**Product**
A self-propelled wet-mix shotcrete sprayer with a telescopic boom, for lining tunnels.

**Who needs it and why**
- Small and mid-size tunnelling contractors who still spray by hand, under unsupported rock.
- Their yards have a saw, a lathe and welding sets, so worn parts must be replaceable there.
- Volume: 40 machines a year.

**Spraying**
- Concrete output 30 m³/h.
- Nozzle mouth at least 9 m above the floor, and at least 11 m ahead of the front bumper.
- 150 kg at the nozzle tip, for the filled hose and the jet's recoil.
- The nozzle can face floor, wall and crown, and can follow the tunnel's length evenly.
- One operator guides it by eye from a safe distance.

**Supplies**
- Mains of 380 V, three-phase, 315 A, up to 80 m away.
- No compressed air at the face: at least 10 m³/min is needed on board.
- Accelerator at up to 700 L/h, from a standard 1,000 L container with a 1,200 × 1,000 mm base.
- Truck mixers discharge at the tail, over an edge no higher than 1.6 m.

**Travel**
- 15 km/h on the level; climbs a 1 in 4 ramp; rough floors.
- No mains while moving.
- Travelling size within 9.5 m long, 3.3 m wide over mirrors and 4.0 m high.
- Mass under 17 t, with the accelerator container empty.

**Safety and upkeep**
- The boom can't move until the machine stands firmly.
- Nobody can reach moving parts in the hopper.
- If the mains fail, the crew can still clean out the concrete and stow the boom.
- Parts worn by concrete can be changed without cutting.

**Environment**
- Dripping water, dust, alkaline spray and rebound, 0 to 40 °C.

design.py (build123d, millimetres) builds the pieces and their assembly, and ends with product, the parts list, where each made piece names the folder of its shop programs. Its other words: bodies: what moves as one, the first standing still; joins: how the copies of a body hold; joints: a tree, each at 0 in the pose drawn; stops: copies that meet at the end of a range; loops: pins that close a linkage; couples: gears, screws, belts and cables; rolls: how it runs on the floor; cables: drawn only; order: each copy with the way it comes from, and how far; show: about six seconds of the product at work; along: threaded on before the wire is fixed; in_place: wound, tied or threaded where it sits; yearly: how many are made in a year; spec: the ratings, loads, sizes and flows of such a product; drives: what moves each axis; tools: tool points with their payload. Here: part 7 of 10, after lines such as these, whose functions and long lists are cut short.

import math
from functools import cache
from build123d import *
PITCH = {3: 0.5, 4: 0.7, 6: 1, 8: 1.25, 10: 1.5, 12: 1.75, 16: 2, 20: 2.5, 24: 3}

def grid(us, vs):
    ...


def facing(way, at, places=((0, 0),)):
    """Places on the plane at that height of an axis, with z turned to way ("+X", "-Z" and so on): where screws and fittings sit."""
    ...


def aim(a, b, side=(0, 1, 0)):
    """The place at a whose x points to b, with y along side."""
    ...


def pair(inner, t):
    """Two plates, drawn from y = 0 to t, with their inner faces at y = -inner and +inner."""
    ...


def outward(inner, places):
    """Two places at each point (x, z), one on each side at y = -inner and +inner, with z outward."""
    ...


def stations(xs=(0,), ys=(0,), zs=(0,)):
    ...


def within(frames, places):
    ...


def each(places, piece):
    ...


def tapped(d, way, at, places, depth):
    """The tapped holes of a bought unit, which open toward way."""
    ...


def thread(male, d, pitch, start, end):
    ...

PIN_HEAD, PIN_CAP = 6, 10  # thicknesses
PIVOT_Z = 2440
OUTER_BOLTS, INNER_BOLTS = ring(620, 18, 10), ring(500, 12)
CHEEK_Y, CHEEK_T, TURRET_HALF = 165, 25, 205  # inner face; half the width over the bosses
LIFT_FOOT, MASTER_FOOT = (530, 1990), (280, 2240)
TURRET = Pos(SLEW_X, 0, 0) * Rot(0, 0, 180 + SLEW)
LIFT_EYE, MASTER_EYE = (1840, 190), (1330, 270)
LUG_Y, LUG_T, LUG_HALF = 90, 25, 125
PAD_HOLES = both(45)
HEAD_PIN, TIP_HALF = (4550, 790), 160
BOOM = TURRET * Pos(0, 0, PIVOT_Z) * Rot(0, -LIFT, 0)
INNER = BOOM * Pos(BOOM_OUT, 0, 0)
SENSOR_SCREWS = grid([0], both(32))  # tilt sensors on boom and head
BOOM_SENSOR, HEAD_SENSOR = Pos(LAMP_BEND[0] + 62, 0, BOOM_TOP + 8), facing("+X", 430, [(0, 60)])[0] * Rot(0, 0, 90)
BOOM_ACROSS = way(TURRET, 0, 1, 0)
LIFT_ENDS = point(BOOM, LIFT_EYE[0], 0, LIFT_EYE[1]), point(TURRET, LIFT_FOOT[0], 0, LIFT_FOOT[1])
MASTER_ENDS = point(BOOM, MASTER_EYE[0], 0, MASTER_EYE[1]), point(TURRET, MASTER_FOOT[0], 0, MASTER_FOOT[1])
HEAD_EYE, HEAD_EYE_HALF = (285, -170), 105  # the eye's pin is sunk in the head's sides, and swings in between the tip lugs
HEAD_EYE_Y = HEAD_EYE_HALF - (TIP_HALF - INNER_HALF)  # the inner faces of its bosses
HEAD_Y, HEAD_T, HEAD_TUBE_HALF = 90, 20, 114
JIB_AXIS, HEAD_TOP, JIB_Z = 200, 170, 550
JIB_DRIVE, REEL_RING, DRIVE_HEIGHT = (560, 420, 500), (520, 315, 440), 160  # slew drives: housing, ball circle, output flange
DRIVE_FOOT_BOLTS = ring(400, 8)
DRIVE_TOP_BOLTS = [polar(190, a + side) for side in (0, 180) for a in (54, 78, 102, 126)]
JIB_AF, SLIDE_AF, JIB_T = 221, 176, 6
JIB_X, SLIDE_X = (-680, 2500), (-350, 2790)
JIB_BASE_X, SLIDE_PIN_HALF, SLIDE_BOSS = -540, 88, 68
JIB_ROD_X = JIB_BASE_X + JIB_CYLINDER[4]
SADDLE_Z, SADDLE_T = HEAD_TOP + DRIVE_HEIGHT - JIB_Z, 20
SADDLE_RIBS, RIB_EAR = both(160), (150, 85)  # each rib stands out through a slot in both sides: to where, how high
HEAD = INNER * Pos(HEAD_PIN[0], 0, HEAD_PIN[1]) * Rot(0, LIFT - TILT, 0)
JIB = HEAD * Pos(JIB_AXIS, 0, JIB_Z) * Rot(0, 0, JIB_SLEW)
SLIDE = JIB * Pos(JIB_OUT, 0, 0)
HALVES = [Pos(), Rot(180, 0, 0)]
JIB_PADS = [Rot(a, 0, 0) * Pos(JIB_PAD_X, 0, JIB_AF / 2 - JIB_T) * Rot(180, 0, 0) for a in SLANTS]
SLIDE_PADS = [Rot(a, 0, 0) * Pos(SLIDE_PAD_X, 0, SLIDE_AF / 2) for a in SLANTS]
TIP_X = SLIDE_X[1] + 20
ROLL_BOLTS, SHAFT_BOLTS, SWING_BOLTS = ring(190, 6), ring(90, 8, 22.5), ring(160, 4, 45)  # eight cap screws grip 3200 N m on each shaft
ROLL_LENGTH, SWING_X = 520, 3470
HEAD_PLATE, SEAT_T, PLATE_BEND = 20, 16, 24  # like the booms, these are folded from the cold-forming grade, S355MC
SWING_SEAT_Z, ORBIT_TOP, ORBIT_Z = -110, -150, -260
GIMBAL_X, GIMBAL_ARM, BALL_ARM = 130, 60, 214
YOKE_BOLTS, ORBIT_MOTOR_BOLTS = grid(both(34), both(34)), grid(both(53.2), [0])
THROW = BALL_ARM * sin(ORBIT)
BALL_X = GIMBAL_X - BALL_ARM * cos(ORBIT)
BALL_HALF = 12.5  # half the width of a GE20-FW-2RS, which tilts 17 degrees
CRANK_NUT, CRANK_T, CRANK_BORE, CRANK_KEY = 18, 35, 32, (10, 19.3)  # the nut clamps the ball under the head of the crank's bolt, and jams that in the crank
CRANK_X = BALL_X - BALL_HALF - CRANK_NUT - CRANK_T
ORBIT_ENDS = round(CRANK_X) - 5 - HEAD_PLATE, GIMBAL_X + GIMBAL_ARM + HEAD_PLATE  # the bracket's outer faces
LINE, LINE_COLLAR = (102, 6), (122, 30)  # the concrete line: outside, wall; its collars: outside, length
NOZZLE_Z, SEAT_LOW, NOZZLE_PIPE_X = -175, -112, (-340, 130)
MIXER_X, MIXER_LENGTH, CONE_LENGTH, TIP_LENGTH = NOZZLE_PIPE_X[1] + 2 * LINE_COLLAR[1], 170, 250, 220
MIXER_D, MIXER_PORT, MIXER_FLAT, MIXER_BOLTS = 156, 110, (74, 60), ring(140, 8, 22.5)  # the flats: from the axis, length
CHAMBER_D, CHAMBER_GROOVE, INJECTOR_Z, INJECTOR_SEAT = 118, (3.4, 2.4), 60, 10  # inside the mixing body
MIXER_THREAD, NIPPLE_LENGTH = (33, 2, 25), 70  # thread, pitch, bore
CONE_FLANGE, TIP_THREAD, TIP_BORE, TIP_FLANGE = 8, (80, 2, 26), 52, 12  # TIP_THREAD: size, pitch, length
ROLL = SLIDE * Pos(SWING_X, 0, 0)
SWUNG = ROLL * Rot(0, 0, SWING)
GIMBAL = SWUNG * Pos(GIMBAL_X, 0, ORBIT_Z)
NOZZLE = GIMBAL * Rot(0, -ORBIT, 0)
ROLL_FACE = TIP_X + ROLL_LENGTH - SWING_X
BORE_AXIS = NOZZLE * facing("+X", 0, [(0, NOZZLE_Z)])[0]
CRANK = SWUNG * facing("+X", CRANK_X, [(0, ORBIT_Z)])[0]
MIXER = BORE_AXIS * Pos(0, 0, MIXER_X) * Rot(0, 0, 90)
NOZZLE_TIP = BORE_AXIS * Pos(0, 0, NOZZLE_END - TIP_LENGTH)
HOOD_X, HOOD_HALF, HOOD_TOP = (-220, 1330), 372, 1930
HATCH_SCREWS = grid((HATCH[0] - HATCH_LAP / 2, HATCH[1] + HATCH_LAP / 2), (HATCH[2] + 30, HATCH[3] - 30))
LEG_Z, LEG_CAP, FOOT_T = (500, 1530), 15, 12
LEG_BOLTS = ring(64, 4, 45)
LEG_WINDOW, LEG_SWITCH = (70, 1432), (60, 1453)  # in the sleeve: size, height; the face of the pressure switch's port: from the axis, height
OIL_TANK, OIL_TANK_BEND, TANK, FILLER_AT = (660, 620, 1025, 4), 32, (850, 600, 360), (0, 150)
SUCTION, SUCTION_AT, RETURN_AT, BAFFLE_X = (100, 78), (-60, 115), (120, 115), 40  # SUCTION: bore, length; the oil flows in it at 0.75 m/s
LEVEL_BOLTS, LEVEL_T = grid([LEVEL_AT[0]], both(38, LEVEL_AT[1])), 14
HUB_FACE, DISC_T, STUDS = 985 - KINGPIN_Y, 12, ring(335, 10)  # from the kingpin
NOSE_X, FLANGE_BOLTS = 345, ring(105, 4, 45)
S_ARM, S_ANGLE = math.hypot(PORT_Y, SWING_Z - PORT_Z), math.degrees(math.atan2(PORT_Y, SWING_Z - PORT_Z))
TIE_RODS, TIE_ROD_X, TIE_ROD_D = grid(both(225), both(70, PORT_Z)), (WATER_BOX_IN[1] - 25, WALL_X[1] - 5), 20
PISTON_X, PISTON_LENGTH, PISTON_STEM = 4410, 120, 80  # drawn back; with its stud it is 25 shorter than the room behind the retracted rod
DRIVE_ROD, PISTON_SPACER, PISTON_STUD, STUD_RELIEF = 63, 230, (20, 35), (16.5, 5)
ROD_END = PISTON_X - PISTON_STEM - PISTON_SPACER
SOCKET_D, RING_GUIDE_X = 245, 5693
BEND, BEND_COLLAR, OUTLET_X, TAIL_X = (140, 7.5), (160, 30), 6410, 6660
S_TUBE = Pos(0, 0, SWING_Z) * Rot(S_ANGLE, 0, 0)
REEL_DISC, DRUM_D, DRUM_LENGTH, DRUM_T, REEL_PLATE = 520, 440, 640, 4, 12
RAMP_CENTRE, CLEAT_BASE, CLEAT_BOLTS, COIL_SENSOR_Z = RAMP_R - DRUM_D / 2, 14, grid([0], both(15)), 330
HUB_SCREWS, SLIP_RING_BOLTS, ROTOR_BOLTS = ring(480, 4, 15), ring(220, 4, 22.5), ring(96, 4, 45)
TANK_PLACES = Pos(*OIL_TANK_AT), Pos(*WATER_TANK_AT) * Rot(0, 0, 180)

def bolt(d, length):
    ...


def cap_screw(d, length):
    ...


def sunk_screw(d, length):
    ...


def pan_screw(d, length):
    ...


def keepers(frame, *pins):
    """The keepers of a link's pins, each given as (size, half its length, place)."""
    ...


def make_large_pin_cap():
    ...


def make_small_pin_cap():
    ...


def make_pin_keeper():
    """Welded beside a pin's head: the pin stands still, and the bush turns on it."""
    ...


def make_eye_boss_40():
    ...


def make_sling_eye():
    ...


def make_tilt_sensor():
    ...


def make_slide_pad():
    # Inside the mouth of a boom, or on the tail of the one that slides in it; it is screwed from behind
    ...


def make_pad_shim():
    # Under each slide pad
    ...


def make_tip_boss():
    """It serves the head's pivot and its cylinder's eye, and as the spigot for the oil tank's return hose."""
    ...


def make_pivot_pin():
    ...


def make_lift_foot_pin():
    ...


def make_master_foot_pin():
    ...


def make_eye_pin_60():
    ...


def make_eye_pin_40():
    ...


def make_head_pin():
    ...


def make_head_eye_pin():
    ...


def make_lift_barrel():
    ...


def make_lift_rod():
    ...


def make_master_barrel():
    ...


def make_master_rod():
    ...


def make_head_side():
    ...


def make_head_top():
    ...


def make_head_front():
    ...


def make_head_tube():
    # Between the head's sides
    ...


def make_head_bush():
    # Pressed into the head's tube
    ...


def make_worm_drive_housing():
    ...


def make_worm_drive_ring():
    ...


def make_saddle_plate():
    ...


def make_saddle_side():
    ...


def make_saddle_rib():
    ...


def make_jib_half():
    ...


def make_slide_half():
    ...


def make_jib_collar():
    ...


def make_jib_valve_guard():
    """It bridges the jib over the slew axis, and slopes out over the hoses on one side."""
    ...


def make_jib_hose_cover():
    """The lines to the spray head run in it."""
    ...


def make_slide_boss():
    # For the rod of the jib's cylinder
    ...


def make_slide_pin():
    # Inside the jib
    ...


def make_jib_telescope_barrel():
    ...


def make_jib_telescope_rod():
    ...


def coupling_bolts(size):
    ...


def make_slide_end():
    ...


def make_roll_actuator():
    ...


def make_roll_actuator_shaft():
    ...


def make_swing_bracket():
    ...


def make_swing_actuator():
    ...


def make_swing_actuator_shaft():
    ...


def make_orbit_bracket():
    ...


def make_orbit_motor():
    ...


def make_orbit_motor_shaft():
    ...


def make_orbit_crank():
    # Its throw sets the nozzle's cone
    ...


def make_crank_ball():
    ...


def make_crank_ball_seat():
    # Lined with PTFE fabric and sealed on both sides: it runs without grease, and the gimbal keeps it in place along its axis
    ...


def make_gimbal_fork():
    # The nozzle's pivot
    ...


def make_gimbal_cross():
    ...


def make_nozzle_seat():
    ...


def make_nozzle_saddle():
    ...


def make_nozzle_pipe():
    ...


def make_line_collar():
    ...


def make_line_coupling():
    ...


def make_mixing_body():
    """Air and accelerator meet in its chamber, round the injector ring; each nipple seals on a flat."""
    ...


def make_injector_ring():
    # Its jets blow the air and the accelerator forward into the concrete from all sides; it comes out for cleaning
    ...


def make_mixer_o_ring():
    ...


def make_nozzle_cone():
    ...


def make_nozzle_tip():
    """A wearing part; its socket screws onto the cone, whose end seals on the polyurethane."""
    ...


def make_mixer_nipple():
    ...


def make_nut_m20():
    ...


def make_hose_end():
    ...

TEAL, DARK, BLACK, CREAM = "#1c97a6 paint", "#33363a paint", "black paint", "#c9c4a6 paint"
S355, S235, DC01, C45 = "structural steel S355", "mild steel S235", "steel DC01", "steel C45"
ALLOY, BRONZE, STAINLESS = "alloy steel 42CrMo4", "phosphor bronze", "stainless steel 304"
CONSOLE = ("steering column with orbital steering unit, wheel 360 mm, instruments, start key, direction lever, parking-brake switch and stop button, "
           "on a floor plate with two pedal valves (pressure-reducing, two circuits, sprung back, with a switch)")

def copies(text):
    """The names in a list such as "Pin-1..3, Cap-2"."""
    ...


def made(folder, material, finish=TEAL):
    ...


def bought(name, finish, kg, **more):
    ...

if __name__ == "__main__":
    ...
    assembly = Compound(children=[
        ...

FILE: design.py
        *each(within(BOOM * BOOM_SENSOR, facing("+Z", 6, SENSOR_SCREWS)), pan_screw(6, 12)),  # Pan screw M6x12
        TURRET * facing("+Y", -TURRET_HALF, [(0, PIVOT_Z)])[0] * make_pivot_pin(),  # Pivot pin-1
        TURRET * facing("+Y", TURRET_HALF + 0.5, [(0, PIVOT_Z)])[0] * make_large_pin_cap(),  # Large pin cap-2
        TURRET * facing("+Y", TURRET_HALF + 0.5 + PIN_CAP, [(0, PIVOT_Z)])[0] * sunk_screw(12, 45),  # Sunk screw M12x45-21
        aim(*MASTER_ENDS, BOOM_ACROSS) * make_master_barrel(),  # Master barrel-1
        aim(*MASTER_ENDS[::-1], BOOM_ACROSS) * make_master_rod(),  # Master rod-1
        TURRET * facing("+Y", -TURRET_HALF, [MASTER_FOOT])[0] * make_master_foot_pin(),  # Master foot pin-1
        TURRET * facing("+Y", TURRET_HALF + 0.5, [MASTER_FOOT])[0] * make_small_pin_cap(),  # Small pin cap-6
        TURRET * facing("+Y", TURRET_HALF + 0.5 + PIN_CAP, [MASTER_FOOT])[0] * sunk_screw(12, 45),  # Sunk screw M12x45-22
        BOOM * facing("+Y", -LUG_HALF, [MASTER_EYE])[0] * make_eye_pin_40(),  # Eye pin 40-4
        BOOM * facing("+Y", LUG_HALF + 0.5, [MASTER_EYE])[0] * make_small_pin_cap(),  # Small pin cap-7
        BOOM * facing("+Y", LUG_HALF + 0.5 + PIN_CAP, [MASTER_EYE])[0] * sunk_screw(12, 45),  # Sunk screw M12x45-23
        aim(*LIFT_ENDS, BOOM_ACROSS) * make_lift_barrel(),  # Lift barrel-1
        aim(*LIFT_ENDS[::-1], BOOM_ACROSS) * make_lift_rod(),  # Lift rod-1
        TURRET * facing("+Y", -TURRET_HALF, [LIFT_FOOT])[0] * make_lift_foot_pin(),  # Lift foot pin-1
        TURRET * facing("+Y", TURRET_HALF + 0.5, [LIFT_FOOT])[0] * make_large_pin_cap(),  # Large pin cap-3
        TURRET * facing("+Y", TURRET_HALF + 0.5 + PIN_CAP, [LIFT_FOOT])[0] * sunk_screw(12, 45),  # Sunk screw M12x45-24
        BOOM * facing("+Y", -LUG_HALF, [LIFT_EYE])[0] * make_eye_pin_60(),  # Eye pin 60-2
        BOOM * facing("+Y", LUG_HALF + 0.5, [LIFT_EYE])[0] * make_large_pin_cap(),  # Large pin cap-4
        BOOM * facing("+Y", LUG_HALF + 0.5 + PIN_CAP, [LIFT_EYE])[0] * sunk_screw(12, 45),  # Sunk screw M12x45-25
        HEAD * make_head_top(),  # Head top-1
        *each(within(HEAD, pair(HEAD_Y, HEAD_T)), make_head_side()),  # Head side
        HEAD * make_head_front(),  # Head front-1
        HEAD * facing("+Y", -HEAD_TUBE_HALF)[0] * make_head_tube(),  # Head tube-1
        *each(within(HEAD, outward(HEAD_EYE_Y, [HEAD_EYE])), make_tip_boss()),  # Tip boss
        *each(keepers(HEAD, (60, HEAD_EYE_HALF, HEAD_EYE)), make_pin_keeper()),  # Pin keeper
        *each(within(HEAD, outward(-HEAD_TUBE_HALF, [(0, 0)])), make_head_bush()),  # Head bush
        HEAD * Pos(JIB_AXIS, 0, HEAD_TOP) * make_worm_drive_housing(),  # Worm drive housing-1
        JIB * Pos(0, 0, HEAD_TOP - JIB_Z) * make_worm_drive_ring(),  # Worm drive ring-1
        *each(within(HEAD * Pos(JIB_AXIS, 0, 0), facing("-Z", HEAD_TOP - 25, DRIVE_FOOT_BOLTS)), bolt(16, 45)),  # Bolt M16x45
        HEAD * HEAD_SENSOR * make_tilt_sensor(),  # Tilt sensor-2
        *each(within(HEAD * HEAD_SENSOR, facing("+Z", 6, SENSOR_SCREWS)), pan_screw(6, 12)),  # Pan screw M6x12
        INNER * facing("+Y", -TIP_HALF, [HEAD_PIN])[0] * make_head_pin(),  # Head pin-1
        INNER * facing("+Y", TIP_HALF + 0.5, [HEAD_PIN])[0] * make_large_pin_cap(),  # Large pin cap-5
        INNER * facing("+Y", TIP_HALF + 0.5 + PIN_CAP, [HEAD_PIN])[0] * sunk_screw(12, 45),  # Sunk screw M12x45-26
        HEAD * facing("+Y", -HEAD_EYE_HALF, [HEAD_EYE])[0] * make_head_eye_pin(),  # Head eye pin-1
        HEAD * facing("+Y", HEAD_EYE_HALF + 0.5, [HEAD_EYE])[0] * make_large_pin_cap(),  # Large pin cap-6
        HEAD * facing("+Y", HEAD_EYE_HALF + 0.5 + PIN_CAP, [HEAD_EYE])[0] * sunk_screw(12, 45),  # Sunk screw M12x45-27
        *each(within(JIB, HALVES), make_jib_half()),  # Jib half
        *each(within(JIB, stations(SADDLE_RIBS)), make_saddle_rib()),  # Saddle rib
        *each(within(JIB, pair(JIB_AF / 2, 10)), make_saddle_side()),  # Saddle side
        JIB * make_saddle_plate(),  # Saddle plate-1
        *each(within(JIB, stations([JIB_X[1] - 30])), make_jib_collar()),  # Jib collar
        JIB * make_jib_valve_guard(),  # Jib valve guard-1
        JIB * make_jib_hose_cover(),  # Jib hose cover-1
        *each(within(JIB, outward(31, [(JIB_BASE_X, 0)])), make_eye_boss_40()),  # Eye boss 40
        *each(keepers(JIB, (40, LUG_HALF, (JIB_BASE_X, 0))), make_pin_keeper()),  # Pin keeper
        JIB * Pos(JIB_X[1] - 95, JIB_AF / 2 + 6, 20) * Rot(180, 0, 0) * make_sling_eye(),  # Sling eye-3
        *each(within(SLIDE, HALVES), make_slide_half()),  # Slide half
        *each(within(SLIDE, outward(31, [(JIB_ROD_X, 0)])), make_slide_boss()),  # Slide boss
        *each(keepers(SLIDE, (40, SLIDE_PIN_HALF, (JIB_ROD_X, 0))), make_pin_keeper()),  # Pin keeper
        SLIDE * make_slide_end(),  # Slide end-1

        *each(within(SLIDE, SLIDE_PADS), make_pad_shim()),  # Pad shim
        *each(within(SLIDE, SLIDE_PADS), make_slide_pad()),  # Slide pad
        *each(within(within(SLIDE, SLIDE_PADS), facing("-Z", -JIB_T, grid(PAD_HOLES, [0]))), bolt(10, 20)),  # Bolt M10x20
        JIB * Pos(JIB_BASE_X, 0, 0) * make_jib_telescope_barrel(),  # Jib telescope barrel-1
        SLIDE * Pos(JIB_ROD_X, 0, 0) * Rot(0, 180, 0) * make_jib_telescope_rod(),  # Jib telescope rod-1
        SLIDE * facing("+Y", -SLIDE_PIN_HALF, [(JIB_ROD_X, 0)])[0] * make_slide_pin(),  # Slide pin-1
        SLIDE * facing("+Y", SLIDE_PIN_HALF + 0.5, [(JIB_ROD_X, 0)])[0] * make_small_pin_cap(),  # Small pin cap-8
        SLIDE * facing("+Y", SLIDE_PIN_HALF + 0.5 + PIN_CAP, [(JIB_ROD_X, 0)])[0] * sunk_screw(12, 45),  # Sunk screw M12x45-28
        JIB * facing("+Y", -LUG_HALF, [(JIB_BASE_X, 0)])[0] * make_eye_pin_40(),  # Eye pin 40-5
        JIB * facing("+Y", LUG_HALF + 0.5, [(JIB_BASE_X, 0)])[0] * make_small_pin_cap(),  # Small pin cap-9
        JIB * facing("+Y", LUG_HALF + 0.5 + PIN_CAP, [(JIB_BASE_X, 0)])[0] * sunk_screw(12, 45),  # Sunk screw M12x45-29
        *each(within(JIB, JIB_PADS), make_pad_shim()),  # Pad shim
        *each(within(JIB, JIB_PADS), make_slide_pad()),  # Slide pad
        *each(within(within(JIB, JIB_PADS), facing("-Z", -JIB_T, grid(PAD_HOLES, [0]))), bolt(10, 20)),  # Bolt M10x20
        *each(within(JIB, facing("+Z", SADDLE_Z + SADDLE_T, DRIVE_TOP_BOLTS)), bolt(16, 45)),  # Bolt M16x45
        SLIDE * facing("+X", TIP_X)[0] * Rot(0, 0, 180) * make_roll_actuator(),  # Roll actuator-1
        SLIDE * facing("+X", TIP_X)[0] * make_roll_actuator_shaft(),  # Roll actuator shaft-1
        *each(within(SLIDE, facing("+X", TIP_X + 20, ROLL_BOLTS)), cap_screw(12, 35)),  # Cap screw M12x35
        ROLL * make_swing_bracket(),  # Swing bracket-1
        *each(within(ROLL, facing("+X", ROLL_FACE + HEAD_PLATE, SHAFT_BOLTS)), cap_screw(12, 35)),  # Cap screw M12x35
        ROLL * Pos(0, 0, SWING_SEAT_Z) * Rot(0, 0, 180) * make_swing_actuator(),  # Swing actuator-1
        SWUNG * Pos(0, 0, SWING_SEAT_Z) * make_swing_actuator_shaft(),  # Swing actuator shaft-1
        *each(within(ROLL, facing("+Z", SWING_SEAT_Z + 20, SWING_BOLTS)), cap_screw(12, 35)),  # Cap screw M12x35
        SWUNG * make_orbit_bracket(),  # Orbit bracket-1
        *each(within(SWUNG, facing("-Z", ORBIT_TOP - HEAD_PLATE, SHAFT_BOLTS)), cap_screw(12, 35)),  # Cap screw M12x35
        BORE_AXIS * make_nozzle_pipe(),  # Nozzle pipe-1
        *each([BORE_AXIS * Pos(0, 0, NOZZLE_PIPE_X[1] + LINE_COLLAR[1]), BORE_AXIS * Pos(0, 0, NOZZLE_PIPE_X[0] - LINE_COLLAR[1]) * Rot(180, 0, 0)], make_line_collar()),  # Line collar
        *each(within(NOZZLE, stations((-172, -110))), make_nozzle_saddle()),  # Nozzle saddle
        NOZZLE * make_nozzle_seat(),  # Nozzle seat-1
        BORE_AXIS * Pos(0, 0, NOZZLE_PIPE_X[0] - LINE_COLLAR[1]) * Rot(180, 0, 0) * make_hose_end(),  # Hose end-2
        *each(within(NOZZLE * Pos(NOZZLE_PIPE_X[0] - LINE_COLLAR[1], 0, NOZZLE_Z) * Rot(180, 0, 0), HALVES), make_line_coupling()),  # Line coupling
        *each(within(within(NOZZLE * Pos(NOZZLE_PIPE_X[0] - LINE_COLLAR[1], 0, NOZZLE_Z) * Rot(180, 0, 0), HALVES), Pos(0, coupling_bolts(LINE_COLLAR)[0], 20)), bolt(12, 40)),  # Bolt M12x40
        NOZZLE * facing("+X", -BALL_ARM)[0] * make_crank_ball_seat(),  # Crank ball seat-1
        CRANK * Pos(0, -THROW, BALL_X - CRANK_X) * make_crank_ball(),  # Crank ball-1
        CRANK * Pos(0, -THROW, CRANK_T) * make_nut_m20(),  # Nut M20-73
        CRANK * make_orbit_crank(),  # Orbit crank-1
        CRANK * Pos(0, -THROW, BALL_X - CRANK_X + BALL_HALF) * bolt(20, 60),  # Bolt M20x60-50
        NOZZLE * facing("-X", 0)[0] * Rot(0, 0, 90) * make_gimbal_fork(),  # Gimbal fork-1
        NOZZLE * make_gimbal_cross(),  # Gimbal cross-1
        GIMBAL * facing("+X", 0)[0] * make_gimbal_fork(),  # Gimbal fork-2
        *each(within(NOZZLE, facing("-X", -GIMBAL_ARM - SEAT_T, YOKE_BOLTS)), cap_screw(12, 35)),  # Cap screw M12x35
        *each(within(SWUNG, facing("+X", ORBIT_ENDS[1], [(u, ORBIT_Z + v) for u, v in YOKE_BOLTS])), cap_screw(12, 35)),  # Cap screw M12x35
        SWUNG * facing("-X", ORBIT_ENDS[0], [(0, ORBIT_Z)])[0] * Rot(0, 0, 180) * make_orbit_motor(),  # Orbit motor-1
        CRANK * make_orbit_motor_shaft(),  # Orbit motor shaft-1
        CRANK * facing("+X", CRANK_KEY[1] - 0.3 + 40, [(0, CRANK_T / 2)])[0] * bolt(12, 40),  # Bolt M12x40-39
        *each(within(SWUNG, facing("-X", ORBIT_ENDS[0] - 14, [(u, ORBIT_Z) for u, _ in ORBIT_MOTOR_BOLTS])), cap_screw(12, 35)),  # Cap screw M12x35
        MIXER * make_mixing_body(),  # Mixing body-1
        BORE_AXIS * Pos(0, 0, MIXER_X - LINE_COLLAR[1]) * Rot(180, 0, 0) * make_line_collar(),  # Line collar-14
        MIXER * Pos(0, 0, INJECTOR_Z) * make_injector_ring(),  # Injector ring-1
        MIXER * Pos(0, 0, MIXER_LENGTH - CHAMBER_GROOVE[1] / 2) * make_mixer_o_ring(),  # Mixer O-ring-1
        MIXER * Pos(0, 0, MIXER_LENGTH) * make_nozzle_cone(),  # Nozzle cone-1
        *each(within(MIXER, facing("+Z", MIXER_LENGTH + CONE_FLANGE, MIXER_BOLTS)), bolt(8, 16)),  # Bolt M8x16
        S_TUBE * facing("+Y", SOCKET_D / 2, [(RING_GUIDE_X, -S_ARM)])[0] * bolt(8, 16),  # Bolt M8x16-59
        NOZZLE_TIP * make_nozzle_tip(),  # Nozzle tip-1
        MIXER * facing("+Y", MIXER_FLAT[0], [(0, MIXER_PORT)])[0] * make_mixer_nipple(),  # Mixer nipple-1
        MIXER * facing("-Y", -MIXER_FLAT[0], [(0, MIXER_PORT)])[0] * make_mixer_nipple(),  # Mixer nipple-2
        *each(within(NOZZLE * Pos(MIXER_X - LINE_COLLAR[1], 0, NOZZLE_Z) * Rot(180, 0, 0), HALVES), make_line_coupling()),  # Line coupling
        *each(within(within(NOZZLE * Pos(MIXER_X - LINE_COLLAR[1], 0, NOZZLE_Z) * Rot(180, 0, 0), HALVES), Pos(0, coupling_bolts(LINE_COLLAR)[0], 20)), bolt(12, 40)),  # Bolt M12x40
        TANK_PLACES[0] * facing("-Y", -OIL_TANK[1] / 2, [RETURN_AT])[0] * make_tip_boss(),  # Tip boss-5
        *each(facing("-Y", -HOOD_HALF - 4, HATCH_SCREWS), pan_screw(6, 12)),  # Pan screw M6x12
    ])

product = {
    "name": "Shotcrete spraying robot with telescopic boom",
    "yearly": 40,
    "pieces": {
        "Lock nut M10": {"bought": "ISO7040 M10"},
        "Clinch nut M6": {"bought": "CLINCH M6"},
        "Large pin cap": made("large_pin_cap", C45),
        "Small pin cap": made("small_pin_cap", C45),
        "Pin keeper": made("pin_keeper", S355),
        "Slewing ring outer": bought("four-point ball slewing ring 702 x 450 x 110, external gear m6 z115, lip seals", DARK, 105, material=ALLOY),
        "Slewing ring inner": bought("four-point ball slewing ring 702 x 450 x 110, external gear m6 z115, lip seals", DARK, 70,
            threads=tapped(24, "+Z", 110, INNER_BOLTS, 45), material=ALLOY),
        "Turret plate": made("turret_plate", S355),
        "Gear guard": made("gear_guard", S235),
        "Turret cheek": made("turret_cheek", S355),
        "Inner cheek": made("inner_cheek", S355),
        "Slew stop": made("slew_stop", S355),
        "Turret web": made("turret_web", S355),
        "Pivot boss": made("pivot_boss", S355),
        "Lift foot boss": made("lift_foot_boss", S355),
        "Master foot boss": made("master_foot_boss", S355),
        "Valve shelf": made("valve_shelf", S235),
        "Boom valve bank": bought("proportional valve bank, 9 sections, 24 V coils, 120 L/min, 280 bar, with a relief valve on each work port", BLACK, 42),
        "Slew gearmotor": bought("orbital motor 100 cm3 with planetary gearbox 18:1, output 4000 N m, 6000 peak, hardened pinion shaft 23 teeth module 6, spring-applied brake and geared limit switch", TEAL, 62),
        "Slew gearmotor shaft": bought("orbital motor 100 cm3 with planetary gearbox 18:1, output 4000 N m, 6000 peak, hardened pinion shaft 23 teeth module 6, spring-applied brake and geared limit switch", "steel", 12),
        "Boom side": made("boom_side", S355),
        "Boom top": made("boom_top", S355),
        "Boom bottom": made("boom_bottom", S355),
        "Root doubler": made("root_doubler", S355),
        "Root tube": made("root_tube", S355),
        "Root bush": bought("flanged bronze bush 80 x 95 x 80 with graphite plugs, runs without grease", "bronze", 1.6, material=BRONZE),
        "Cylinder lug": made("cylinder_lug", S355),
        "Eye boss 60": made("eye_boss_60", S355),
        "Eye boss 40": made("eye_boss_40", S355),
        "Base boss": made("base_boss", S355),
        "Boom collar": made("boom_collar", S355),
        "Boom shoe": made("boom_shoe", S355),
        "Hose cover": made("hose_cover", S235),
        "Jib rest": made("jib_rest", S235),
        "Hose horn": made("hose_horn", S235),
        "Sling eye": made("sling_eye", S235),
        "Lamp bracket": made("lamp_bracket", S235),
        "Work lamp": bought("LED flood lamp 24 V 100 W, IP67", BLACK, 5),
        "Tilt sensor": bought("gyro-compensated tilt sensor 24 V, CAN, 0.3 degrees, IP69K", BLACK, 0.2),
        "Slide pad": made("slide_pad", BRONZE, "bronze"),
        "Pad shim": made("pad_shim", "galvanised steel DX51D", "zinc steel"),
        "Inner boom side": made("inner_boom_side", S355, DARK),
        "Inner boom flange": made("inner_boom_flange", S355, DARK),
        "Inner boom end": made("inner_boom_end", S355, DARK),
        "Tip lug": made("tip_lug", S355),
        "Tip boss": made("tip_boss", S355),
        "Pivot pin": made("pivot_pin", ALLOY),
        "Lift foot pin": made("lift_foot_pin", ALLOY),
        "Master foot pin": made("master_foot_pin", ALLOY),
        "Eye pin 60": made("eye_pin_60", ALLOY),
        "Head eye pin": made("head_eye_pin", ALLOY),
        "Eye pin 40": made("eye_pin_40", ALLOY),
        "Base pin": made("base_pin", ALLOY),
        "Head pin": made("head_pin", ALLOY),
        "Lift barrel": bought("hydraulic cylinder 140/90 x 800 with counterbalance valve, 250 bar", TEAL, 88),
        "Lift rod": bought("hydraulic cylinder 140/90 x 800 with counterbalance valve, 250 bar", "chrome", 72),
        "Master barrel": bought("hydraulic cylinder 100/50 x 400, master of the head's levelling, 250 bar", TEAL, 22),
        "Master rod": bought("hydraulic cylinder 100/50 x 400, master of the head's levelling, 250 bar", "chrome", 19),
        "Boom telescope barrel": bought("hydraulic cylinder 80/63 x 2000 with counterbalance valve, 250 bar", TEAL, 40),
        "Boom telescope rod": bought("hydraulic cylinder 80/63 x 2000 with counterbalance valve, 250 bar", "chrome", 58),
        "Head barrel": bought("hydraulic cylinder 110/55 x 425 with counterbalance valve, 250 bar", TEAL, 27),
        "Head rod": bought("hydraulic cylinder 110/55 x 425 with counterbalance valve, 250 bar", "chrome", 19),
        "Head side": made("head_side", S355),
        "Head top": made("head_top", S355),
        "Head front": made("head_front", S355),
        "Head tube": made("head_tube", S355),
        "Head bush": bought("flanged bronze bush 60 x 75 x 60 with graphite plugs, runs without grease", "bronze", 1.1, material=BRONZE),
        "Worm drive housing": bought("enclosed heavy-series slew drive 17 inch, worm gearbox 104:1, self-locking, orbital motor 200 cm3, geared limit switch", TEAL, 82,
            threads=tapped(16, "-Z", 0, DRIVE_FOOT_BOLTS, 30)),
        "Worm drive ring": bought("enclosed heavy-series slew drive 17 inch, worm gearbox 104:1, self-locking, orbital motor 200 cm3, geared limit switch", TEAL, 48,
            threads=tapped(16, "+Z", DRIVE_HEIGHT, DRIVE_TOP_BOLTS, 36)),
        "Saddle plate": made("saddle_plate", S355),
        "Saddle side": made("saddle_side", S355),
        "Saddle rib": made("saddle_rib", S355),
        "Jib half": made("jib_half", S355),
        "Slide half": made("slide_half", S355, DARK),
        "Jib collar": made("jib_collar", S355),
        "Jib valve guard": made("jib_valve_guard", S235),
        "Jib hose cover": made("jib_hose_cover", S235),
        "Slide boss": made("slide_boss", S355),
        "Slide pin": made("slide_pin", ALLOY),
        "Jib telescope barrel": bought("hydraulic cylinder 63/45 x 2000 with holding valve, 250 bar", TEAL, 28),
        "Jib telescope rod": bought("hydraulic cylinder 63/45 x 2000 with holding valve, 250 bar", "chrome", 29),
        "Slide end": made("slide_end", S355),
        "Roll actuator": bought("helical rotary actuator 360 degrees, 2000 N m at 210 bar, with end stops and holding valve", TEAL, 36),
        "Roll actuator shaft": bought("helical rotary actuator 360 degrees, 2000 N m at 210 bar, with end stops and holding valve", TEAL, 16,
            threads=tapped(12, "+Z", ROLL_LENGTH, SHAFT_BOLTS, 22)),
        "Swing bracket": made("swing_bracket", S355),
        "Swing actuator": bought("helical rotary actuator 240 degrees, 1700 N m at 210 bar, with end stops and holding valve", TEAL, 18),
        "Swing actuator shaft": bought("helical rotary actuator 240 degrees, 1700 N m at 210 bar, with end stops and holding valve", "steel", 8,
            threads=tapped(12, "-Z", ORBIT_TOP - SWING_SEAT_Z, SHAFT_BOLTS, 22)),
        "Orbit bracket": made("orbit_bracket", S355),
        "Orbit motor": bought("orbital hydraulic motor 100 cm3, 240 N m, SAE A flange, shaft 32 mm in needle bearings, 8 kN radial", TEAL, 6.5),
        "Orbit motor shaft": bought("orbital hydraulic motor 100 cm3, 240 N m, SAE A flange, shaft 32 mm in needle bearings, 8 kN radial", "steel", 0.7),
        "Orbit crank": made("orbit_crank", C45, "zinc steel"),
        "Crank ball": bought("maintenance-free spherical plain bearing GE20-FW-2RS, 20 x 42 x 25, hard chrome on PTFE fabric, two lip seals", "steel", 0.07),
        "Crank ball seat": bought("maintenance-free spherical plain bearing GE20-FW-2RS, 20 x 42 x 25, hard chrome on PTFE fabric, two lip seals", "steel", 0.08),
        "Gimbal fork": bought("flanged universal joint, flanges 120 mm with spigots, 2700 N m, sealed needle bearings", DARK, 2.5, threads=tapped(12, "+Z", GIMBAL_ARM, YOKE_BOLTS, 20)),
        "Gimbal cross": bought("flanged universal joint, flanges 120 mm with spigots, 2700 N m, sealed needle bearings", "steel", 0.8),
        "Nozzle seat": made("nozzle_seat", S355),
        "Nozzle saddle": made("nozzle_saddle", S355),
        "Nozzle pipe": made("nozzle_pipe", S355),
        "Line collar": made("line_collar", S355),
        "Line coupling": bought("two-bolt concrete pipe coupling DN90, one shell, with gasket", TEAL, 1.6,
            threads=tapped(12, "-Z", 1, [(0, coupling_bolts(LINE_COLLAR)[1])], 19)),
        "Mixing body": made("mixing_body", S355),
        "Nozzle cone": made("nozzle_cone", S355),
        "Injector ring": made("injector_ring", STAINLESS, "stainless steel"),
        "Mixer O-ring": {"bought": "ORING 118x3"},
        "Nozzle tip": bought("polyurethane shotcrete nozzle tip, 52 to 45 mm, with a bonded steel socket M80 x 2", "black rubber", 0.9, threads=thread(False, *TIP_THREAD[:2], 4 - TIP_THREAD[2], 0)),
        "Mixer nipple": bought("stainless hose nipple M33 x 2, bore 25 mm, with bonded seal and non-return valve", "stainless steel", 0.45, threads=thread(True, *MIXER_THREAD[:2], 0, -12)),
        "Main rail": made("main_rail", S355),
        "Cross member": made("cross_member", S355),
        "Axle pad": made("axle_pad", S355),
        "Axle cradle": made("axle_cradle", S355, DARK),
        "Trunnion bush": bought("flanged bronze bush 150 x 165 x 50 with graphite plugs, runs without grease", "bronze", 2, material=BRONZE),
        "Bearer plate": made("bearer_plate", S355),
        "Transfer bearer": made("transfer_bearer", S355),
        "Centre deck": made("centre_deck", S355),
        "Motor bar": made("motor_bar", S355),
        "Tail plate": made("tail_plate", S355),
        "Pump saddle": made("pump_saddle", S355),
        "Nose deck": made("nose_deck", S355),
        "Bumper": made("bumper", S235),
        "Pedestal half": made("pedestal_half", S355),
        "Pedestal top": made("pedestal_top", S355),
        "Leg beam": made("leg_beam", S355),
        "Leg gusset": made("leg_gusset", S355),
        "Leg sleeve": made("leg_sleeve", S355),
        "Leg collar": made("leg_collar", S355),
        "Leg cap": made("leg_cap", S355),
        "Leg tube": made("leg_tube", S355, BLACK),
        "Leg foot": made("leg_foot", S355, BLACK),
        "Leg barrel": bought("hydraulic cylinder 80/50 x 560, rear flange, with pilot check valves, 250 bar", TEAL, 15, threads=tapped(12, "+Z", LEG_Z[1], LEG_BOLTS, 25) + tapped(10, "+X", LEG_SWITCH[0], [(0, LEG_SWITCH[1])], 12)),
        "Leg pressure switch": bought("pressure switch 24 V, M10, closes at 15 bar, bears 400 bar, two channels, IP67", "stainless steel", 0.08, threads=thread(True, 10, PITCH[10], 0, -10)),
        "Leg rod": bought("hydraulic cylinder 80/50 x 560, rear flange, with pilot check valves, 250 bar", "chrome", 16, threads=tapped(12, "-Z", FOOT_T, [(0, 0)], 38)),
        "Boom rest": made("boom_rest", S355),
        "Rest switch": bought("inductive safety switch 40 x 40, 24 V, two channels, range 15 mm", BLACK, 0.15),
        "Rest pad": made("rest_pad", "rubber", "black rubber"),
        "Front fender": made("front_fender", S235),
        "Wheel chock": bought("pressed-steel wheel chock 270 x 140 x 130 in its weld-on holder", BLACK, 3.5, material=S235),
        "Rear fender": made("rear_fender", S235),
        "Front arch": made("front_arch", S235),
        "Rear arch": made("rear_arch", S235),
        "Left skirt": made("left_skirt", S235),
        "Door stop": made("door_stop", S235),
        "Right wall": made("right_wall", S235),
        "Left floor": made("left_floor", S235),
        "Right floor": made("right_floor", S235),
        "Bulkhead": made("bulkhead", S235),
        "Left deck": made("left_deck", S235),
        "Tank shelf": made("tank_shelf", S235),
        "Bay post": made("bay_post", S235),
        "Roof ledge": made("roof_ledge", S235),
        "Bay roof": made("bay_roof", S235),
        "Bay front": made("bay_front", S235),
        "Bay end": made("bay_end", S235),
        "Pipe bracket": made("pipe_bracket", S235),
        "Pipe clip": bought("saddle clip for 102 mm pipe, 30 x 4", TEAL, 0.35),
        "Skirt panel": made("skirt_panel", DC01),
        "Compressor panel": made("compressor_panel", DC01),
        "Oil panel": made("oil_panel", DC01),
        "Cooler mesh": made("cooler_mesh", "galvanised steel DX51D", "zinc steel"),
        "Step door": made("step_door", DC01),
        "Washer door": made("washer_door", DC01),
        "Tool door": made("tool_door", DC01),
        "Grease door": made("grease_door", DC01),
        "Hinge pin half": bought("weld-on lift-off hinge 12 x 60 with leaves, 30 kg a pair", TEAL, 0.044, material=S235),
        "Hinge door half": bought("weld-on lift-off hinge 12 x 60 with leaves, 30 kg a pair", TEAL, 0.034, material=S235),
        "Paddle latch": bought("flush paddle slam latch 88 x 76, sprung bolt, keyed", TEAL, 0.2),
        "Paddle latch bolt": bought("flush paddle slam latch 88 x 76, sprung bolt, keyed", "zinc steel", 0.05),
        "Cabinet latch": bought("flush paddle slam latch 88 x 76, sprung bolt, keyed", CREAM, 0.2),
        "Door buffer": bought("self-adhesive soft EPDM sponge seal 15 x 6, 0.4 m", "black rubber", 0.01, material="foam"),
        "Cabinet seal": bought("self-adhesive soft EPDM sponge seal 15 x 6, 8.3 m, laid round the three doors", "black rubber", 0.15, material="foam"),
        "Front post": made("front_post", S235),
        "Screen post": made("screen_post", S235),
        "Rear post": made("rear_post", S235),
        "Cab sill": made("cab_sill", S235),
        "Canopy roof": made("canopy_roof", S235),
        "Canopy side": made("canopy_side", S235),
        "Canopy rib": made("canopy_rib", S235),
        "Dash panel": made("dash_panel", S235),
        "Mirror": bought("truck mirror 280 x 160 on a tube arm", BLACK, 1.6),
        "Platform post": made("platform_post", S235),
        "Platform top": made("platform_top", S235),
        "Platform apron": made("platform_apron", S235),
        "Seat base": made("seat_base", S235),
        "Seat": bought("suspension seat with arm rests and belt", BLACK, 28),
        "Steering console": bought(CONSOLE, BLACK, 31),
        "Steering wheel": bought(CONSOLE, "black plastic", 2),
        "Fuel tank wrap": made("fuel_tank_wrap", S235),
        "Fuel tank floor": made("fuel_tank_floor", S235),
        "Filler": bought("weld-on filler neck 60 mm with vented cap and strainer", "zinc steel", 0.4, material=S235),
        "Fuel pickup": bought("weld-on fuel pickup with dip tube, strainer and return", "zinc steel", 0.3, material=S235),
        "Battery tray": made("battery_tray", S235),
        "Battery cover": made("battery_cover", DC01),
        "Battery cover end": made("battery_cover_end", DC01),
        "Grommet": bought("rubber grommet for a 50 mm hole, 50 x 42, 2 mm panel", "black rubber", 0.01, material="rubber"),
        "Battery": bought("lead-acid starter battery 12 V 115 Ah with hold-down feet", BLACK, 30),
        "Battery fuse": bought("remote battery isolator 24 V with a 300 A starter fuse and a 30 A branch fuse", BLACK, 0.8),
        "Engine hood": made("engine_hood", DC01),
        "Hood hatch": made("hood_hatch", DC01),
        "Hood grille": made("hood_grille", DC01),
        "Oil tank floor": made("oil_tank_floor", S235),
        "Oil tank shell": made("oil_tank_shell", S235),
        "Oil tank end": made("oil_tank_end", S235),
        "Water tank": bought("polyethylene water tank 175 l on a foot plate, with three hose spigots", "#e6e6df plastic", 13, material="HDPE"),
        "Suction valve": bought("weld-on suction flange DN100 with shut-off flap and beaded hose spigot", "zinc steel", 2.6, material=S235),
        "Gauge plate": made("gauge_plate", S235),
        "Banjo bolt": bought("banjo bolt M10 x 25 for a level gauge, bore 5, with a cross hole and a bonded seal", "zinc steel", 0.02, threads=thread(True, 10, PITCH[10], -LEVEL_T, -25)),
        "Level gauge": bought("oil level gauge, 76 mm centres, with seals for its two M10 banjo bolts", "#c89a30 plastic", 0.15),
        "Thermometer": bought("dial thermometer 58 mm, 0 to 120 C, back stem M20 x 1.5 with seal", "#d8d8d8 plastic", 0.15, threads=thread(True, 20, 1.5, 0, -12)),
        "Tote tray": made("tote_tray", S235),
        "Tote corner": made("tote_corner", S235),
        "Tote cage": bought("1000 litre intermediate bulk container, HDPE bottle in a galvanised cage on a steel pallet", "zinc steel", 42),
        "Tote bottle": bought("1000 litre intermediate bulk container, HDPE bottle in a galvanised cage on a steel pallet", "#e6e6ea plastic", 16),
        "Lamp box": made("lamp_box", S235),
        "Lamp back": made("lamp_back", S235),
        "Headlamp": bought("LED driving lamp 24 V 30 W, 2700 lm, IP69K", BLACK, 0.5),
        "Tail lamp": bought("combined tail, stop and reversing lamp 24 V", "#d03020 plastic", 0.6),
        "Rinse box half": made("rinse_box_half", STAINLESS, "stainless steel"),
        "Rinse box end": made("rinse_box_end", STAINLESS, "stainless steel"),
        "Extinguisher": bought("2 kg powder extinguisher in a vehicle bracket", "#d03020 paint", 4),
        "Axle housing": bought("planetary steering drive axle 9 t, 18:1, wet disc brakes, on pads or trunnions, with steering cylinder and tie rod", DARK, 215),
        "Swing axle housing": bought("planetary steering drive axle 9 t, 18:1, wet disc brakes, on pads or trunnions, with steering cylinder and tie rod", DARK, 220),
        "Axle pinion": bought("planetary steering drive axle 9 t, 18:1, wet disc brakes, on pads or trunnions, with steering cylinder and tie rod", DARK, 10,
            threads=tapped(12, "+X", NOSE_X, FLANGE_BOLTS, 20)),
        "Half shafts": bought("planetary steering drive axle 9 t, 18:1, wet disc brakes, on pads or trunnions, with steering cylinder and tie rod", "steel", 30),
        "Left knuckle": bought("planetary steering drive axle 9 t, 18:1, wet disc brakes, on pads or trunnions, with steering cylinder and tie rod", DARK, 42),
        "Right knuckle": bought("planetary steering drive axle 9 t, 18:1, wet disc brakes, on pads or trunnions, with steering cylinder and tie rod", DARK, 42),
        "Wheel hub": bought("planetary steering drive axle 9 t, 18:1, wet disc brakes, on pads or trunnions, with steering cylinder and tie rod", BLACK, 62,
            threads=[{"male": True, "d": 20, "pitch": 2.5, "from": [*at, HUB_FACE], "to": [*at, HUB_FACE + 36]} for at in STUDS]),
        "Tie rod": bought("planetary steering drive axle 9 t, 18:1, wet disc brakes, on pads or trunnions, with steering cylinder and tie rod", DARK, 12),
        "Steering barrel": bought("planetary steering drive axle 9 t, 18:1, wet disc brakes, on pads or trunnions, with steering cylinder and tie rod", DARK, 7),
        "Steering rod": bought("planetary steering drive axle 9 t, 18:1, wet disc brakes, on pads or trunnions, with steering cylinder and tie rod", "chrome", 5),
        "Rim": bought("wheel 13.00-20 with tyre 16/70-20, 14 ply, ten holes on 335", "#d99a2b paint", 58),
        "Tyre": bought("wheel 13.00-20 with tyre 16/70-20, 14 ply, ten holes on 335", "black rubber", 85, material="rubber"),
        "Nut M20": {"bought": "ISO4032 M20"},
        "Transfer box": bought("hydrostatic transfer gearbox 2.8:1 with its variable axial-piston motor 110 cm3, 420 bar, spring-applied parking brake, two output flanges", DARK, 132),
        "Transfer output": bought("hydrostatic transfer gearbox 2.8:1 with its variable axial-piston motor 110 cm3, 420 bar, spring-applied parking brake, two output flanges", DARK, 20,
            threads=tapped(12, "+X", 165, FLANGE_BOLTS, 20) + tapped(12, "-X", -165, FLANGE_BOLTS, 20)),
        "Transfer input": bought("hydrostatic transfer gearbox 2.8:1 with its variable axial-piston motor 110 cm3, 420 bar, spring-applied parking brake, two output flanges", "steel", 8),
        "Cardan shaft": bought("cardan shaft with slip joint, flanges 140 mm, 3000 N m", BLACK, 32),
        "Diesel engine": bought("four-cylinder diesel power unit 85 kW with radiator, silencer and tail pipe, 24 V starter and 55 A alternator, on rubber mounts, "
                                "with a flanged closed-circuit axial-piston pump 78 cm3, its 24 V direction and brake-release valves, and a gear pump for steering and stowing", DARK, 542),
        "Pump motor": bought("motor-pump set: three-phase motor IEC 250M B35, 55 kW, 380 V, 1480 rpm, bell housing, flexible coupling, power-limited piston pumps 190, 110 and 30 L/min, gear pump 24 L/min, 250 bar", DARK, 548),
        "Pump motor shaft": bought("motor-pump set: three-phase motor IEC 250M B35, 55 kW, 380 V, 1480 rpm, bell housing, flexible coupling, power-limited piston pumps 190, 110 and 30 L/min, gear pump 24 L/min, 250 bar", "steel", 27),
        "Pump valve block": bought("manifold for concrete pump, agitator, vibrator, dosing, washer, legs, reel and steering mode, 24 V coils, return filter 10 um and accumulator 4 L with a normally open dump valve", DARK, 85),
        "Compressor": bought("screw compressor skid 75 kW, 380 V, 12 m3/min at 7 bar, with separator and air filter", "#707880 paint", 1150),
        "Air cooler": bought("combined oil and air cooler with two 380 V fans, for a 75 kW compressor", "#50555a paint", 120),
        "Oil cooler": bought("hydraulic oil cooler 25 kW with thermostat and 24 V fans, 2 x 4 A", "#50555a paint", 45),
        "Pressure washer": bought("hydraulic pressure washer pump 150 bar, 20 L/min, with unloader and quick coupling for the lance", "#3a5a8c paint", 22),
        "Dosing pump": bought("progressing-cavity accelerator pump 800 L/h, 24 bar, hydraulic drive, with flow meter", "stainless steel", 48),
        "Grease pump": bought("electric grease pump 24 V with 4 L reservoir", "#8a9440 plastic", 8),
        "Hopper front": made("hopper_front", S355),
        "Hopper trough": made("hopper_trough", S355),
        "Drain cap": made("drain_cap", S355),
        "Hopper back": made("hopper_back", S355),
        "Hopper side flare": made("hopper_side_flare", S355),
        "Hopper back flare": made("hopper_back_flare", S355),
        "Hopper rim": made("hopper_rim", S355),
        "Grille switch": bought("inductive safety switch 40 x 26 x 12, 24 V, two channels, range 4 mm", "#d8b020 plastic", 0.05),
        "Screw tab": made("screw_tab", S235),
        "Skirt rubber": made("skirt_rubber", "rubber", "black rubber"),
        "Skirt washer": bought("large washer DIN 9021, 8.4 x 24 x 2", "zinc steel", 0.006),
        "Hopper grille": made("hopper_grille", S355, BLACK),
        "Grille rib": made("grille_rib", S355),
        "Flat bar": made("flat_bar", S355),
        "Grille lug": made("grille_lug", S355, BLACK),
        "Grille post": made("grille_post", S355),
        "Shoulder screw": bought("shoulder screw ISO 7379, 16 x 16, M12", "zinc steel", 0.07, threads=thread(True, 12, PITCH[12], 0, -15)),
        "Grille latch": bought("weld-on spring bolt 16 mm, with knob", "zinc steel", 0.45, material=S235),
        "Grille latch bolt": bought("weld-on spring bolt 16 mm, with knob", "zinc steel", 0.3),
        "Vibrator": bought("hydraulic grille vibrator, 3 kN", "#707870 paint", 9),
        "Splash hood": made("splash_hood", S235),
        "Splash cheek": made("splash_cheek", S235),
        "Handle": made("handle", S235),
        "Agitator pad": made("agitator_pad", S355),
        "Shaft bearing": made("shaft_bearing", S355),
        "Shaft bush": made("shaft_bush", BRONZE, "bronze"),
        "Shaft seal": bought("hydraulic rod seal 100 x 115 x 10, polyurethane u-cup, 400 bar", "#3060b0 rubber", 0.02, material="polyurethane 93 shore a"),
        "Grease union": bought("grease line union M6 for 6 mm tube, with non-return valve", "zinc steel", 0.01, threads=thread(True, 6, 1, 0, -7)),
        "Shift clevis": made("shift_clevis", S355),
        "Concrete cylinder": made("concrete_cylinder", S355, "chrome"),
        "Cylinder O-ring": {"bought": "ORING 190x4"},
        "Pump tie rod": bought("stud M20 x 1305, grade 10.9, threaded at both ends", "zinc steel", 3.2, material=ALLOY,
            threads=[t for end, length in zip(TIE_ROD_X, (45, -45)) for t in thread(True, TIE_ROD_D, PITCH[TIE_ROD_D], end, end + length)]),
        "Drain plug": bought("weld-on drain socket G1/2 with its sealed plug", "zinc steel", 0.12, material=S235),
        "Water box rear": made("water_box_rear", S355),
        "Water box front": made("water_box_front", S355),
        "Water box trough": made("water_box_trough", S355),
        "Water box web": made("water_box_web", S355),
        "Water box lid": made("water_box_lid", DC01),
        "Drive barrel": bought("hydraulic cylinder 100/63 x 1000, front flange, with end switches, 280 bar", TEAL, 52),
        "Drive rod": bought("hydraulic cylinder 100/63 x 1000, front flange, with end switches, 280 bar", "chrome", 33, threads=tapped(PISTON_STUD[0], "+X", ROD_END, [(0, 0)], 45)),
        "Piston spacer": made("piston_spacer", C45, "zinc steel"),
        "Concrete piston": bought("concrete piston DN180, polyurethane lips on a steel core, with a threaded stem", "#c8642a plastic", 12,
            threads=[{"male": True, "d": 20, "pitch": PITCH[20], "from": [PISTON_X - PISTON_STEM, 0, 0], "to": [PISTON_X - PISTON_STEM - PISTON_STUD[1], 0, 0]}]),
        "Spectacle plate": made("spectacle_plate", "wear steel 450 HB", "steel"),
        "Cutting ring": made("cutting_ring", ALLOY, "steel"),
        "Carbide ring": {"bought": "tungsten carbide wear ring 220 x 180 x 5, YG15, ground, for brazing", "finish": "blackened steel"},
        "Rubber spring": made("rubber_spring", "rubber", "black rubber"),
        "Ring socket": made("ring_socket", S355),
        "S-tube head": made("s_tube_head", S355),
        "S-tube": made("s_tube", "cast steel"),
        "S-tube gusset": made("s_tube_gusset", S355),
        "S-tube shaft": made("s_tube_shaft", ALLOY),
        "Shaft cap": made("shaft_cap", C45),
        "Shaft shim": made("shaft_shim", STAINLESS, "stainless steel"),
        "Outlet journal": made("outlet_journal", S355),
        "Wear sleeve": made("wear_sleeve", ALLOY, "chrome"),
        "Outlet cover": made("outlet_cover", S355),
        "Outlet rib": made("outlet_rib", S355),
        "Outlet housing": made("outlet_housing", S355),
        "Outlet cone": made("outlet_cone", S355),
        "Outlet O-ring": {"bought": "ORING 216x4"},
        "Outlet seal": bought("hydraulic rod seal 200 x 215 x 10, polyurethane u-cup, 400 bar", "#3060b0 rubber", 0.05, material="polyurethane 93 shore a"),
        "Outlet bush": made("outlet_bush", BRONZE, "bronze"),
        "Shift lever": made("shift_lever", S355),
        "Lever spacer": made("lever_spacer", C45),
        "Lever pin": made("lever_pin", ALLOY),
        "Shift barrel": bought("hydraulic cylinder 63/35 x 250, cushioned, eyes 40 mm, 250 bar", TEAL, 8),
        "Shift rod": bought("hydraulic cylinder 63/35 x 250, cushioned, eyes 40 mm, 250 bar", "chrome", 5),
        "Agitator shaft": made("agitator_shaft", C45, "zinc steel"),
        "Paddle hub": made("paddle_hub", S355),
        "Paddle blade": made("paddle_blade", S355),
        "Agitator motor": bought("orbital hydraulic motor 400 cm3 on a sealed flange bearing, hollow shaft 50 mm", TEAL, 24),
        "Agitator motor sleeve": bought("orbital hydraulic motor 400 cm3 on a sealed flange bearing, hollow shaft 50 mm", "steel", 1),
        "Agitator bearing": bought("sealed flange bearing 50 mm with end cover", TEAL, 6),
        "Flap ledge": made("flap_ledge", S235),
        "Outlet flap": made("outlet_flap", "PVC", "#8a9684 plastic"),
        "Bend collar": made("bend_collar", S355),
        "Bend coupling": bought("two-bolt concrete pipe coupling DN125, one shell, with gasket", TEAL, 2.2,
            threads=tapped(12, "-Z", 1, [(0, coupling_bolts(BEND_COLLAR)[1])], 19)),
        "Outlet bend": made("outlet_bend", S235),
        "Tail bend": made("tail_bend", S355),
        "Reducer": made("reducer", S355),
        "Riser pipe": made("riser_pipe", S355),
        "Rear pipe": made("rear_pipe", S355),
        "Middle pipe": made("middle_pipe", S355),
        "Front pipe": made("front_pipe", S355),
        "Hose end": bought("swaged end of the concrete hose DN76, with a DN90 collar", "zinc steel", 3),
        "Step arm": made("step_arm", S355),
        "Left step": made("left_step", S235),
        "Step beam": made("step_beam", S235),
        "Step post": made("step_post", S235),
        "Round step": made("round_step", S235),
        "Reel stand": made("reel_stand", S355),
        "Reel brace": made("reel_brace", S355),
        "Reel drive housing": bought("enclosed spur-gear slew drive 14 inch, 4.5:1, runs back freely; orbital motor 160 cm3 with a tension relief valve at 75 bar and a drag brake", TEAL, 58,
            threads=tapped(16, "-Z", 0, DRIVE_FOOT_BOLTS, 30)),
        "Reel drive ring": bought("enclosed spur-gear slew drive 14 inch, 4.5:1, runs back freely; orbital motor 160 cm3 with a tension relief valve at 75 bar and a drag brake", TEAL, 34,
            threads=tapped(16, "+Z", DRIVE_HEIGHT, DRIVE_TOP_BOLTS, 36)),
        "Reel inner disc": made("reel_inner_disc", S235),
        "Reel drum": made("reel_drum", S235),
        "Cable ramp": made("cable_ramp", S235),
        "Cable cleat": bought("rubber-lined cable cleat 48 to 54 mm, closed by one screw from the side, two M10 in its base", "aluminium", 0.3, threads=tapped(10, "-Z", 0, CLEAT_BOLTS, CLEAT_BASE)),
        "Coil sensor": bought("screw-in temperature sensor Pt100, M6, two wires", "stainless steel", 0.02, threads=thread(True, 6, 1, 0, 0.3 - DRUM_T)),
        "Reel outer disc": made("reel_outer_disc", S235),
        "Hub cover": made("hub_cover", DC01),
        "Spoke": made("spoke", S235),
        "Reel rim": made("reel_rim", S235),
        "Mains cable": bought("trailing cable 3 x 95 + 3 x 16 mm2, 100 m, wound", "#d8bf55 rubber", 470, material="rubber"),
        "Slip ring housing": bought("slip ring 4 x 315 A and 2 signal rings, 1 kV, IP55, with a geared cam limit switch 1:75, three cams", "#707880 paint", 12),
        "Slip ring rotor": bought("slip ring 4 x 315 A and 2 signal rings, 1 kV, IP55, with a geared cam limit switch 1:75, three cams", "steel", 6, threads=tapped(10, "-Z", -DRIVE_HEIGHT - 20, ROTOR_BOLTS, 16)),
        "Guide cheek": made("guide_cheek", S355),
        "Guide tie": made("guide_tie", S355),
        "Guide axle": made("guide_axle", C45, "zinc steel"),
        "Guide roller": made("guide_roller", "acetal (POM)", "#e8e8e0 plastic"),
        "Camera mast": made("camera_mast", S235, "zinc steel"),
        "Camera": bought("reversing camera 24 V with pole clamp, IP68", "#c8c8cc plastic", 0.6),
        "Cabinet back": made("cabinet_back", DC01, CREAM),
        "Cabinet front": made("cabinet_front", DC01, CREAM),
        "Cabinet wall": made("cabinet_wall", DC01, CREAM),
        "Cabinet partition": made("cabinet_partition", DC01, CREAM),
        "Gauge shroud": made("gauge_shroud", DC01, CREAM),
        "Isolator handle": bought("side-mounted rotary handle for the main breaker, with shaft, red on yellow, for three padlocks, IP65", "#d03020 plastic", 0.35, threads=thread(True, 22, 1.5, 0, -14)),
        "Cabinet eave": made("cabinet_eave", DC01, CREAM),
        "Mounting plate": made("mounting_plate", "galvanised steel DX51D", "zinc steel"),

        "Gauge panel": made("gauge_panel", DC01),
        "Switch door": made("switch_door", DC01, CREAM),
        "Screen door": made("screen_door", DC01, CREAM),
        "Dosing door": made("dosing_door", DC01, CREAM),
        "Gland M75": bought("cable gland M75 x 1.5, cable 45 to 55 mm or a multi-hole insert, nylon, IP68", "#b8b8b8 plastic", 0.2,
            threads=thread(True, 75, 1.5, 0, -15), material="PA6"),
        "Gland nut M75": bought("gland locknut M75 x 1.5, nylon", "#b8b8b8 plastic", 0.02, threads=thread(False, 75, 1.5, 0, 9), material="PA6"),
        "Earth stud": bought("weld-on earthing stud M8 with ring lugs and lock nut", "zinc steel", 0.05, material=S235),
        "Panel button": bought("illuminated push button 22 mm, 24 V LED, 1 NO", "#5c6a5c plastic", 0.04, threads=thread(True, 22, 1.5, 0, -14)),
        "Panel meter": bought("digital panel meter 22 mm mount, volts and amperes", BLACK, 0.08, threads=thread(True, 22, 1.5, 0, -14)),
        "Stop button": bought("emergency stop button 22 mm, 40 mm head, twist release, 2 NC", "#d03020 plastic", 0.06, threads=thread(True, 22, 1.5, 0, -14)),
        "Pressure gauge": bought("back-entry pressure gauge 80 mm, glycerine filled, 0 to 400 bar", "#d8d8d8 plastic", 0.3, threads=thread(True, 22, 1.5, 0, -14)),
        "Panel nut": bought("panel nut M22 x 1.5", BLACK, 0.004, threads=thread(False, 22, 1.5, 0, 6)),
        "Touch screen": bought("touch screen 7 inch, 24 V, CAN, IP65", "#50555a plastic", 0.9),
        "Main breaker": bought("moulded-case circuit breaker and isolator 3 x 315 A, set to 260 A, with earth-leakage and phase relay", BLACK, 5),
        "Motor starter": bought("star-delta starter 75 kW, 380 V, 24 V coils, with fuses and overload relay", "#707880 plastic", 7),
        "Control breaker": bought("miniature circuit breaker 3 x 6 A, 50 kA", "#d8d8d8 plastic", 0.4),
        "Fuse box": bought("24 V distributor with two decoupling diodes 30 A and eight blade fuses", BLACK, 0.4),
        "Power supply": bought("power supply 380 V to 24 V DC, 30 A", "zinc steel", 1.5),
        "Controller": bought("mobile machine controller 24 V, CAN, 36 proportional and 16 switched outputs", BLACK, 1),
        "Safety relay": bought("two-channel safety relay 24 V", "#d8b020 plastic", 0.3),
        "Radio receiver": bought("radio remote control: receiver 24 V, CAN, with stop channel and roof aerial, and belt-worn transmitter with four proportional two-axis sticks, switches and stop button", "#d87020 plastic", 1.2),  # the transmitter goes with the operator
        "Board standoff": {"bought": "STANDOFF M3x12"},
        "Relay board": made("relay_board", "FR4", "#206030 plastic"),
        "Bolt M8x16": {"bought": "ISO4017 M8x16"},
        "Bolt M10x20": {"bought": "ISO4017 M10x20"},
        "Bolt M10x25": {"bought": "ISO4017 M10x25"},
        "Bolt M12x40": {"bought": "ISO4017 M12x40"},
        "Bolt M16x45": {"bought": "ISO4017 M16x45"},
        "Bolt M20x60": {"bought": "ISO4017 M20x60"},
        "Cap screw M12x35": {"bought": "ISO4762 M12x35"},
        "Cap screw M16x120": {"bought": "ISO4762 M16x120"},
        "Cap screw M24x60": bought("socket cap screw ISO 4762 M24 x 60, grade 10.9", "zinc steel", 0.36, threads=thread(True, 24, PITCH[24], 0, -60), material=ALLOY),
        "Pan screw M3x6": {"bought": "ISO7045 M3x6"},
        "Pan screw M6x12": {"bought": "ISO7045 M6x12"},
        "Sunk screw M12x45": {"bought": "ISO10642 M12x45"},
    },
    "bodies": {
        "frame": [],
        "leg 1": copies("Leg foot-1, Leg tube-1, Leg rod-1, Sunk screw M12x45-1"),
        "leg 2": copies("Leg foot-2, Leg tube-2, Leg rod-2, Sunk screw M12x45-2"),
        "leg 3": copies("Leg foot-3, Leg tube-3, Leg rod-3, Sunk screw M12x45-3"),
        "leg 4": copies("Leg foot-4, Leg tube-4, Leg rod-4, Sunk screw M12x45-4"),
        "piston 1": copies("Drive rod-1, Piston spacer-1, Concrete piston-1"),
        "piston 2": copies("Drive rod-2, Piston spacer-2, Concrete piston-2"),
        "S-tube": copies("S-tube head-1, S-tube-1, Ring socket-1, S-tube shaft-1, S-tube gusset-1, Outlet journal-1, Rubber spring-1, Cutting ring-1, Carbide ring-3, Bolt M8x16-59, Lever pin-1..2, "
                "Shift lever-1..2, Lever spacer-1, Bolt M20x60-14..15, Pin keeper-3..4, Small pin cap-1, Sunk screw M12x45-15, Shaft shim-1..4, Shaft cap-1, Bolt M20x60-13, Wear sleeve-1"),
        "shift barrel 1": copies("Shift barrel-1"),
        "shift rod 1": copies("Shift rod-1"),
        "shift barrel 2": copies("Shift barrel-2"),
        "shift rod 2": copies("Shift rod-2"),
        "agitator": copies("Paddle hub-1..2, Paddle blade-1..4, Agitator shaft-1, Bolt M16x45-11..12, Agitator motor sleeve-1"),
        "grille": copies("Hopper grille-1, Grille lug-1..2, Handle-5..6, Grille latch-1, Vibrator-1, Cap screw M12x35-25..28, Grille rib-1..3, Flat bar-3..4"),
        "grille latch": copies("Grille latch bolt-1"),
        "drive line": copies("Transfer output-1, Axle pinion-1..2, Cardan shaft-1..2, Cap screw M12x35-29..44"),
        "travel rotor": copies("Transfer input-1"),
        "rear axle": copies("Swing axle housing-1"),
        "half shafts 1": copies("Half shafts-1"),
        "half shafts 2": copies("Half shafts-2"),
        "left knuckle 1": copies("Left knuckle-1"),
        "left knuckle 2": copies("Left knuckle-2"),
        "right knuckle 1": copies("Right knuckle-1"),
        "right knuckle 2": copies("Right knuckle-2"),
        "wheel 1": copies("Wheel hub-1, Rim-1, Tyre-1, Nut M20-33..42"),
        "wheel 2": copies("Wheel hub-2, Rim-2, Tyre-2, Nut M20-43..52"),
        "wheel 3": copies("Wheel hub-3, Rim-3, Tyre-3, Nut M20-53..62"),
        "wheel 4": copies("Wheel hub-4, Rim-4, Tyre-4, Nut M20-63..72"),
        "tie rod 1": copies("Tie rod-1"),
        "tie rod 2": copies("Tie rod-2"),
        "steering barrel 1": copies("Steering barrel-1"),
        "steering barrel 2": copies("Steering barrel-2"),
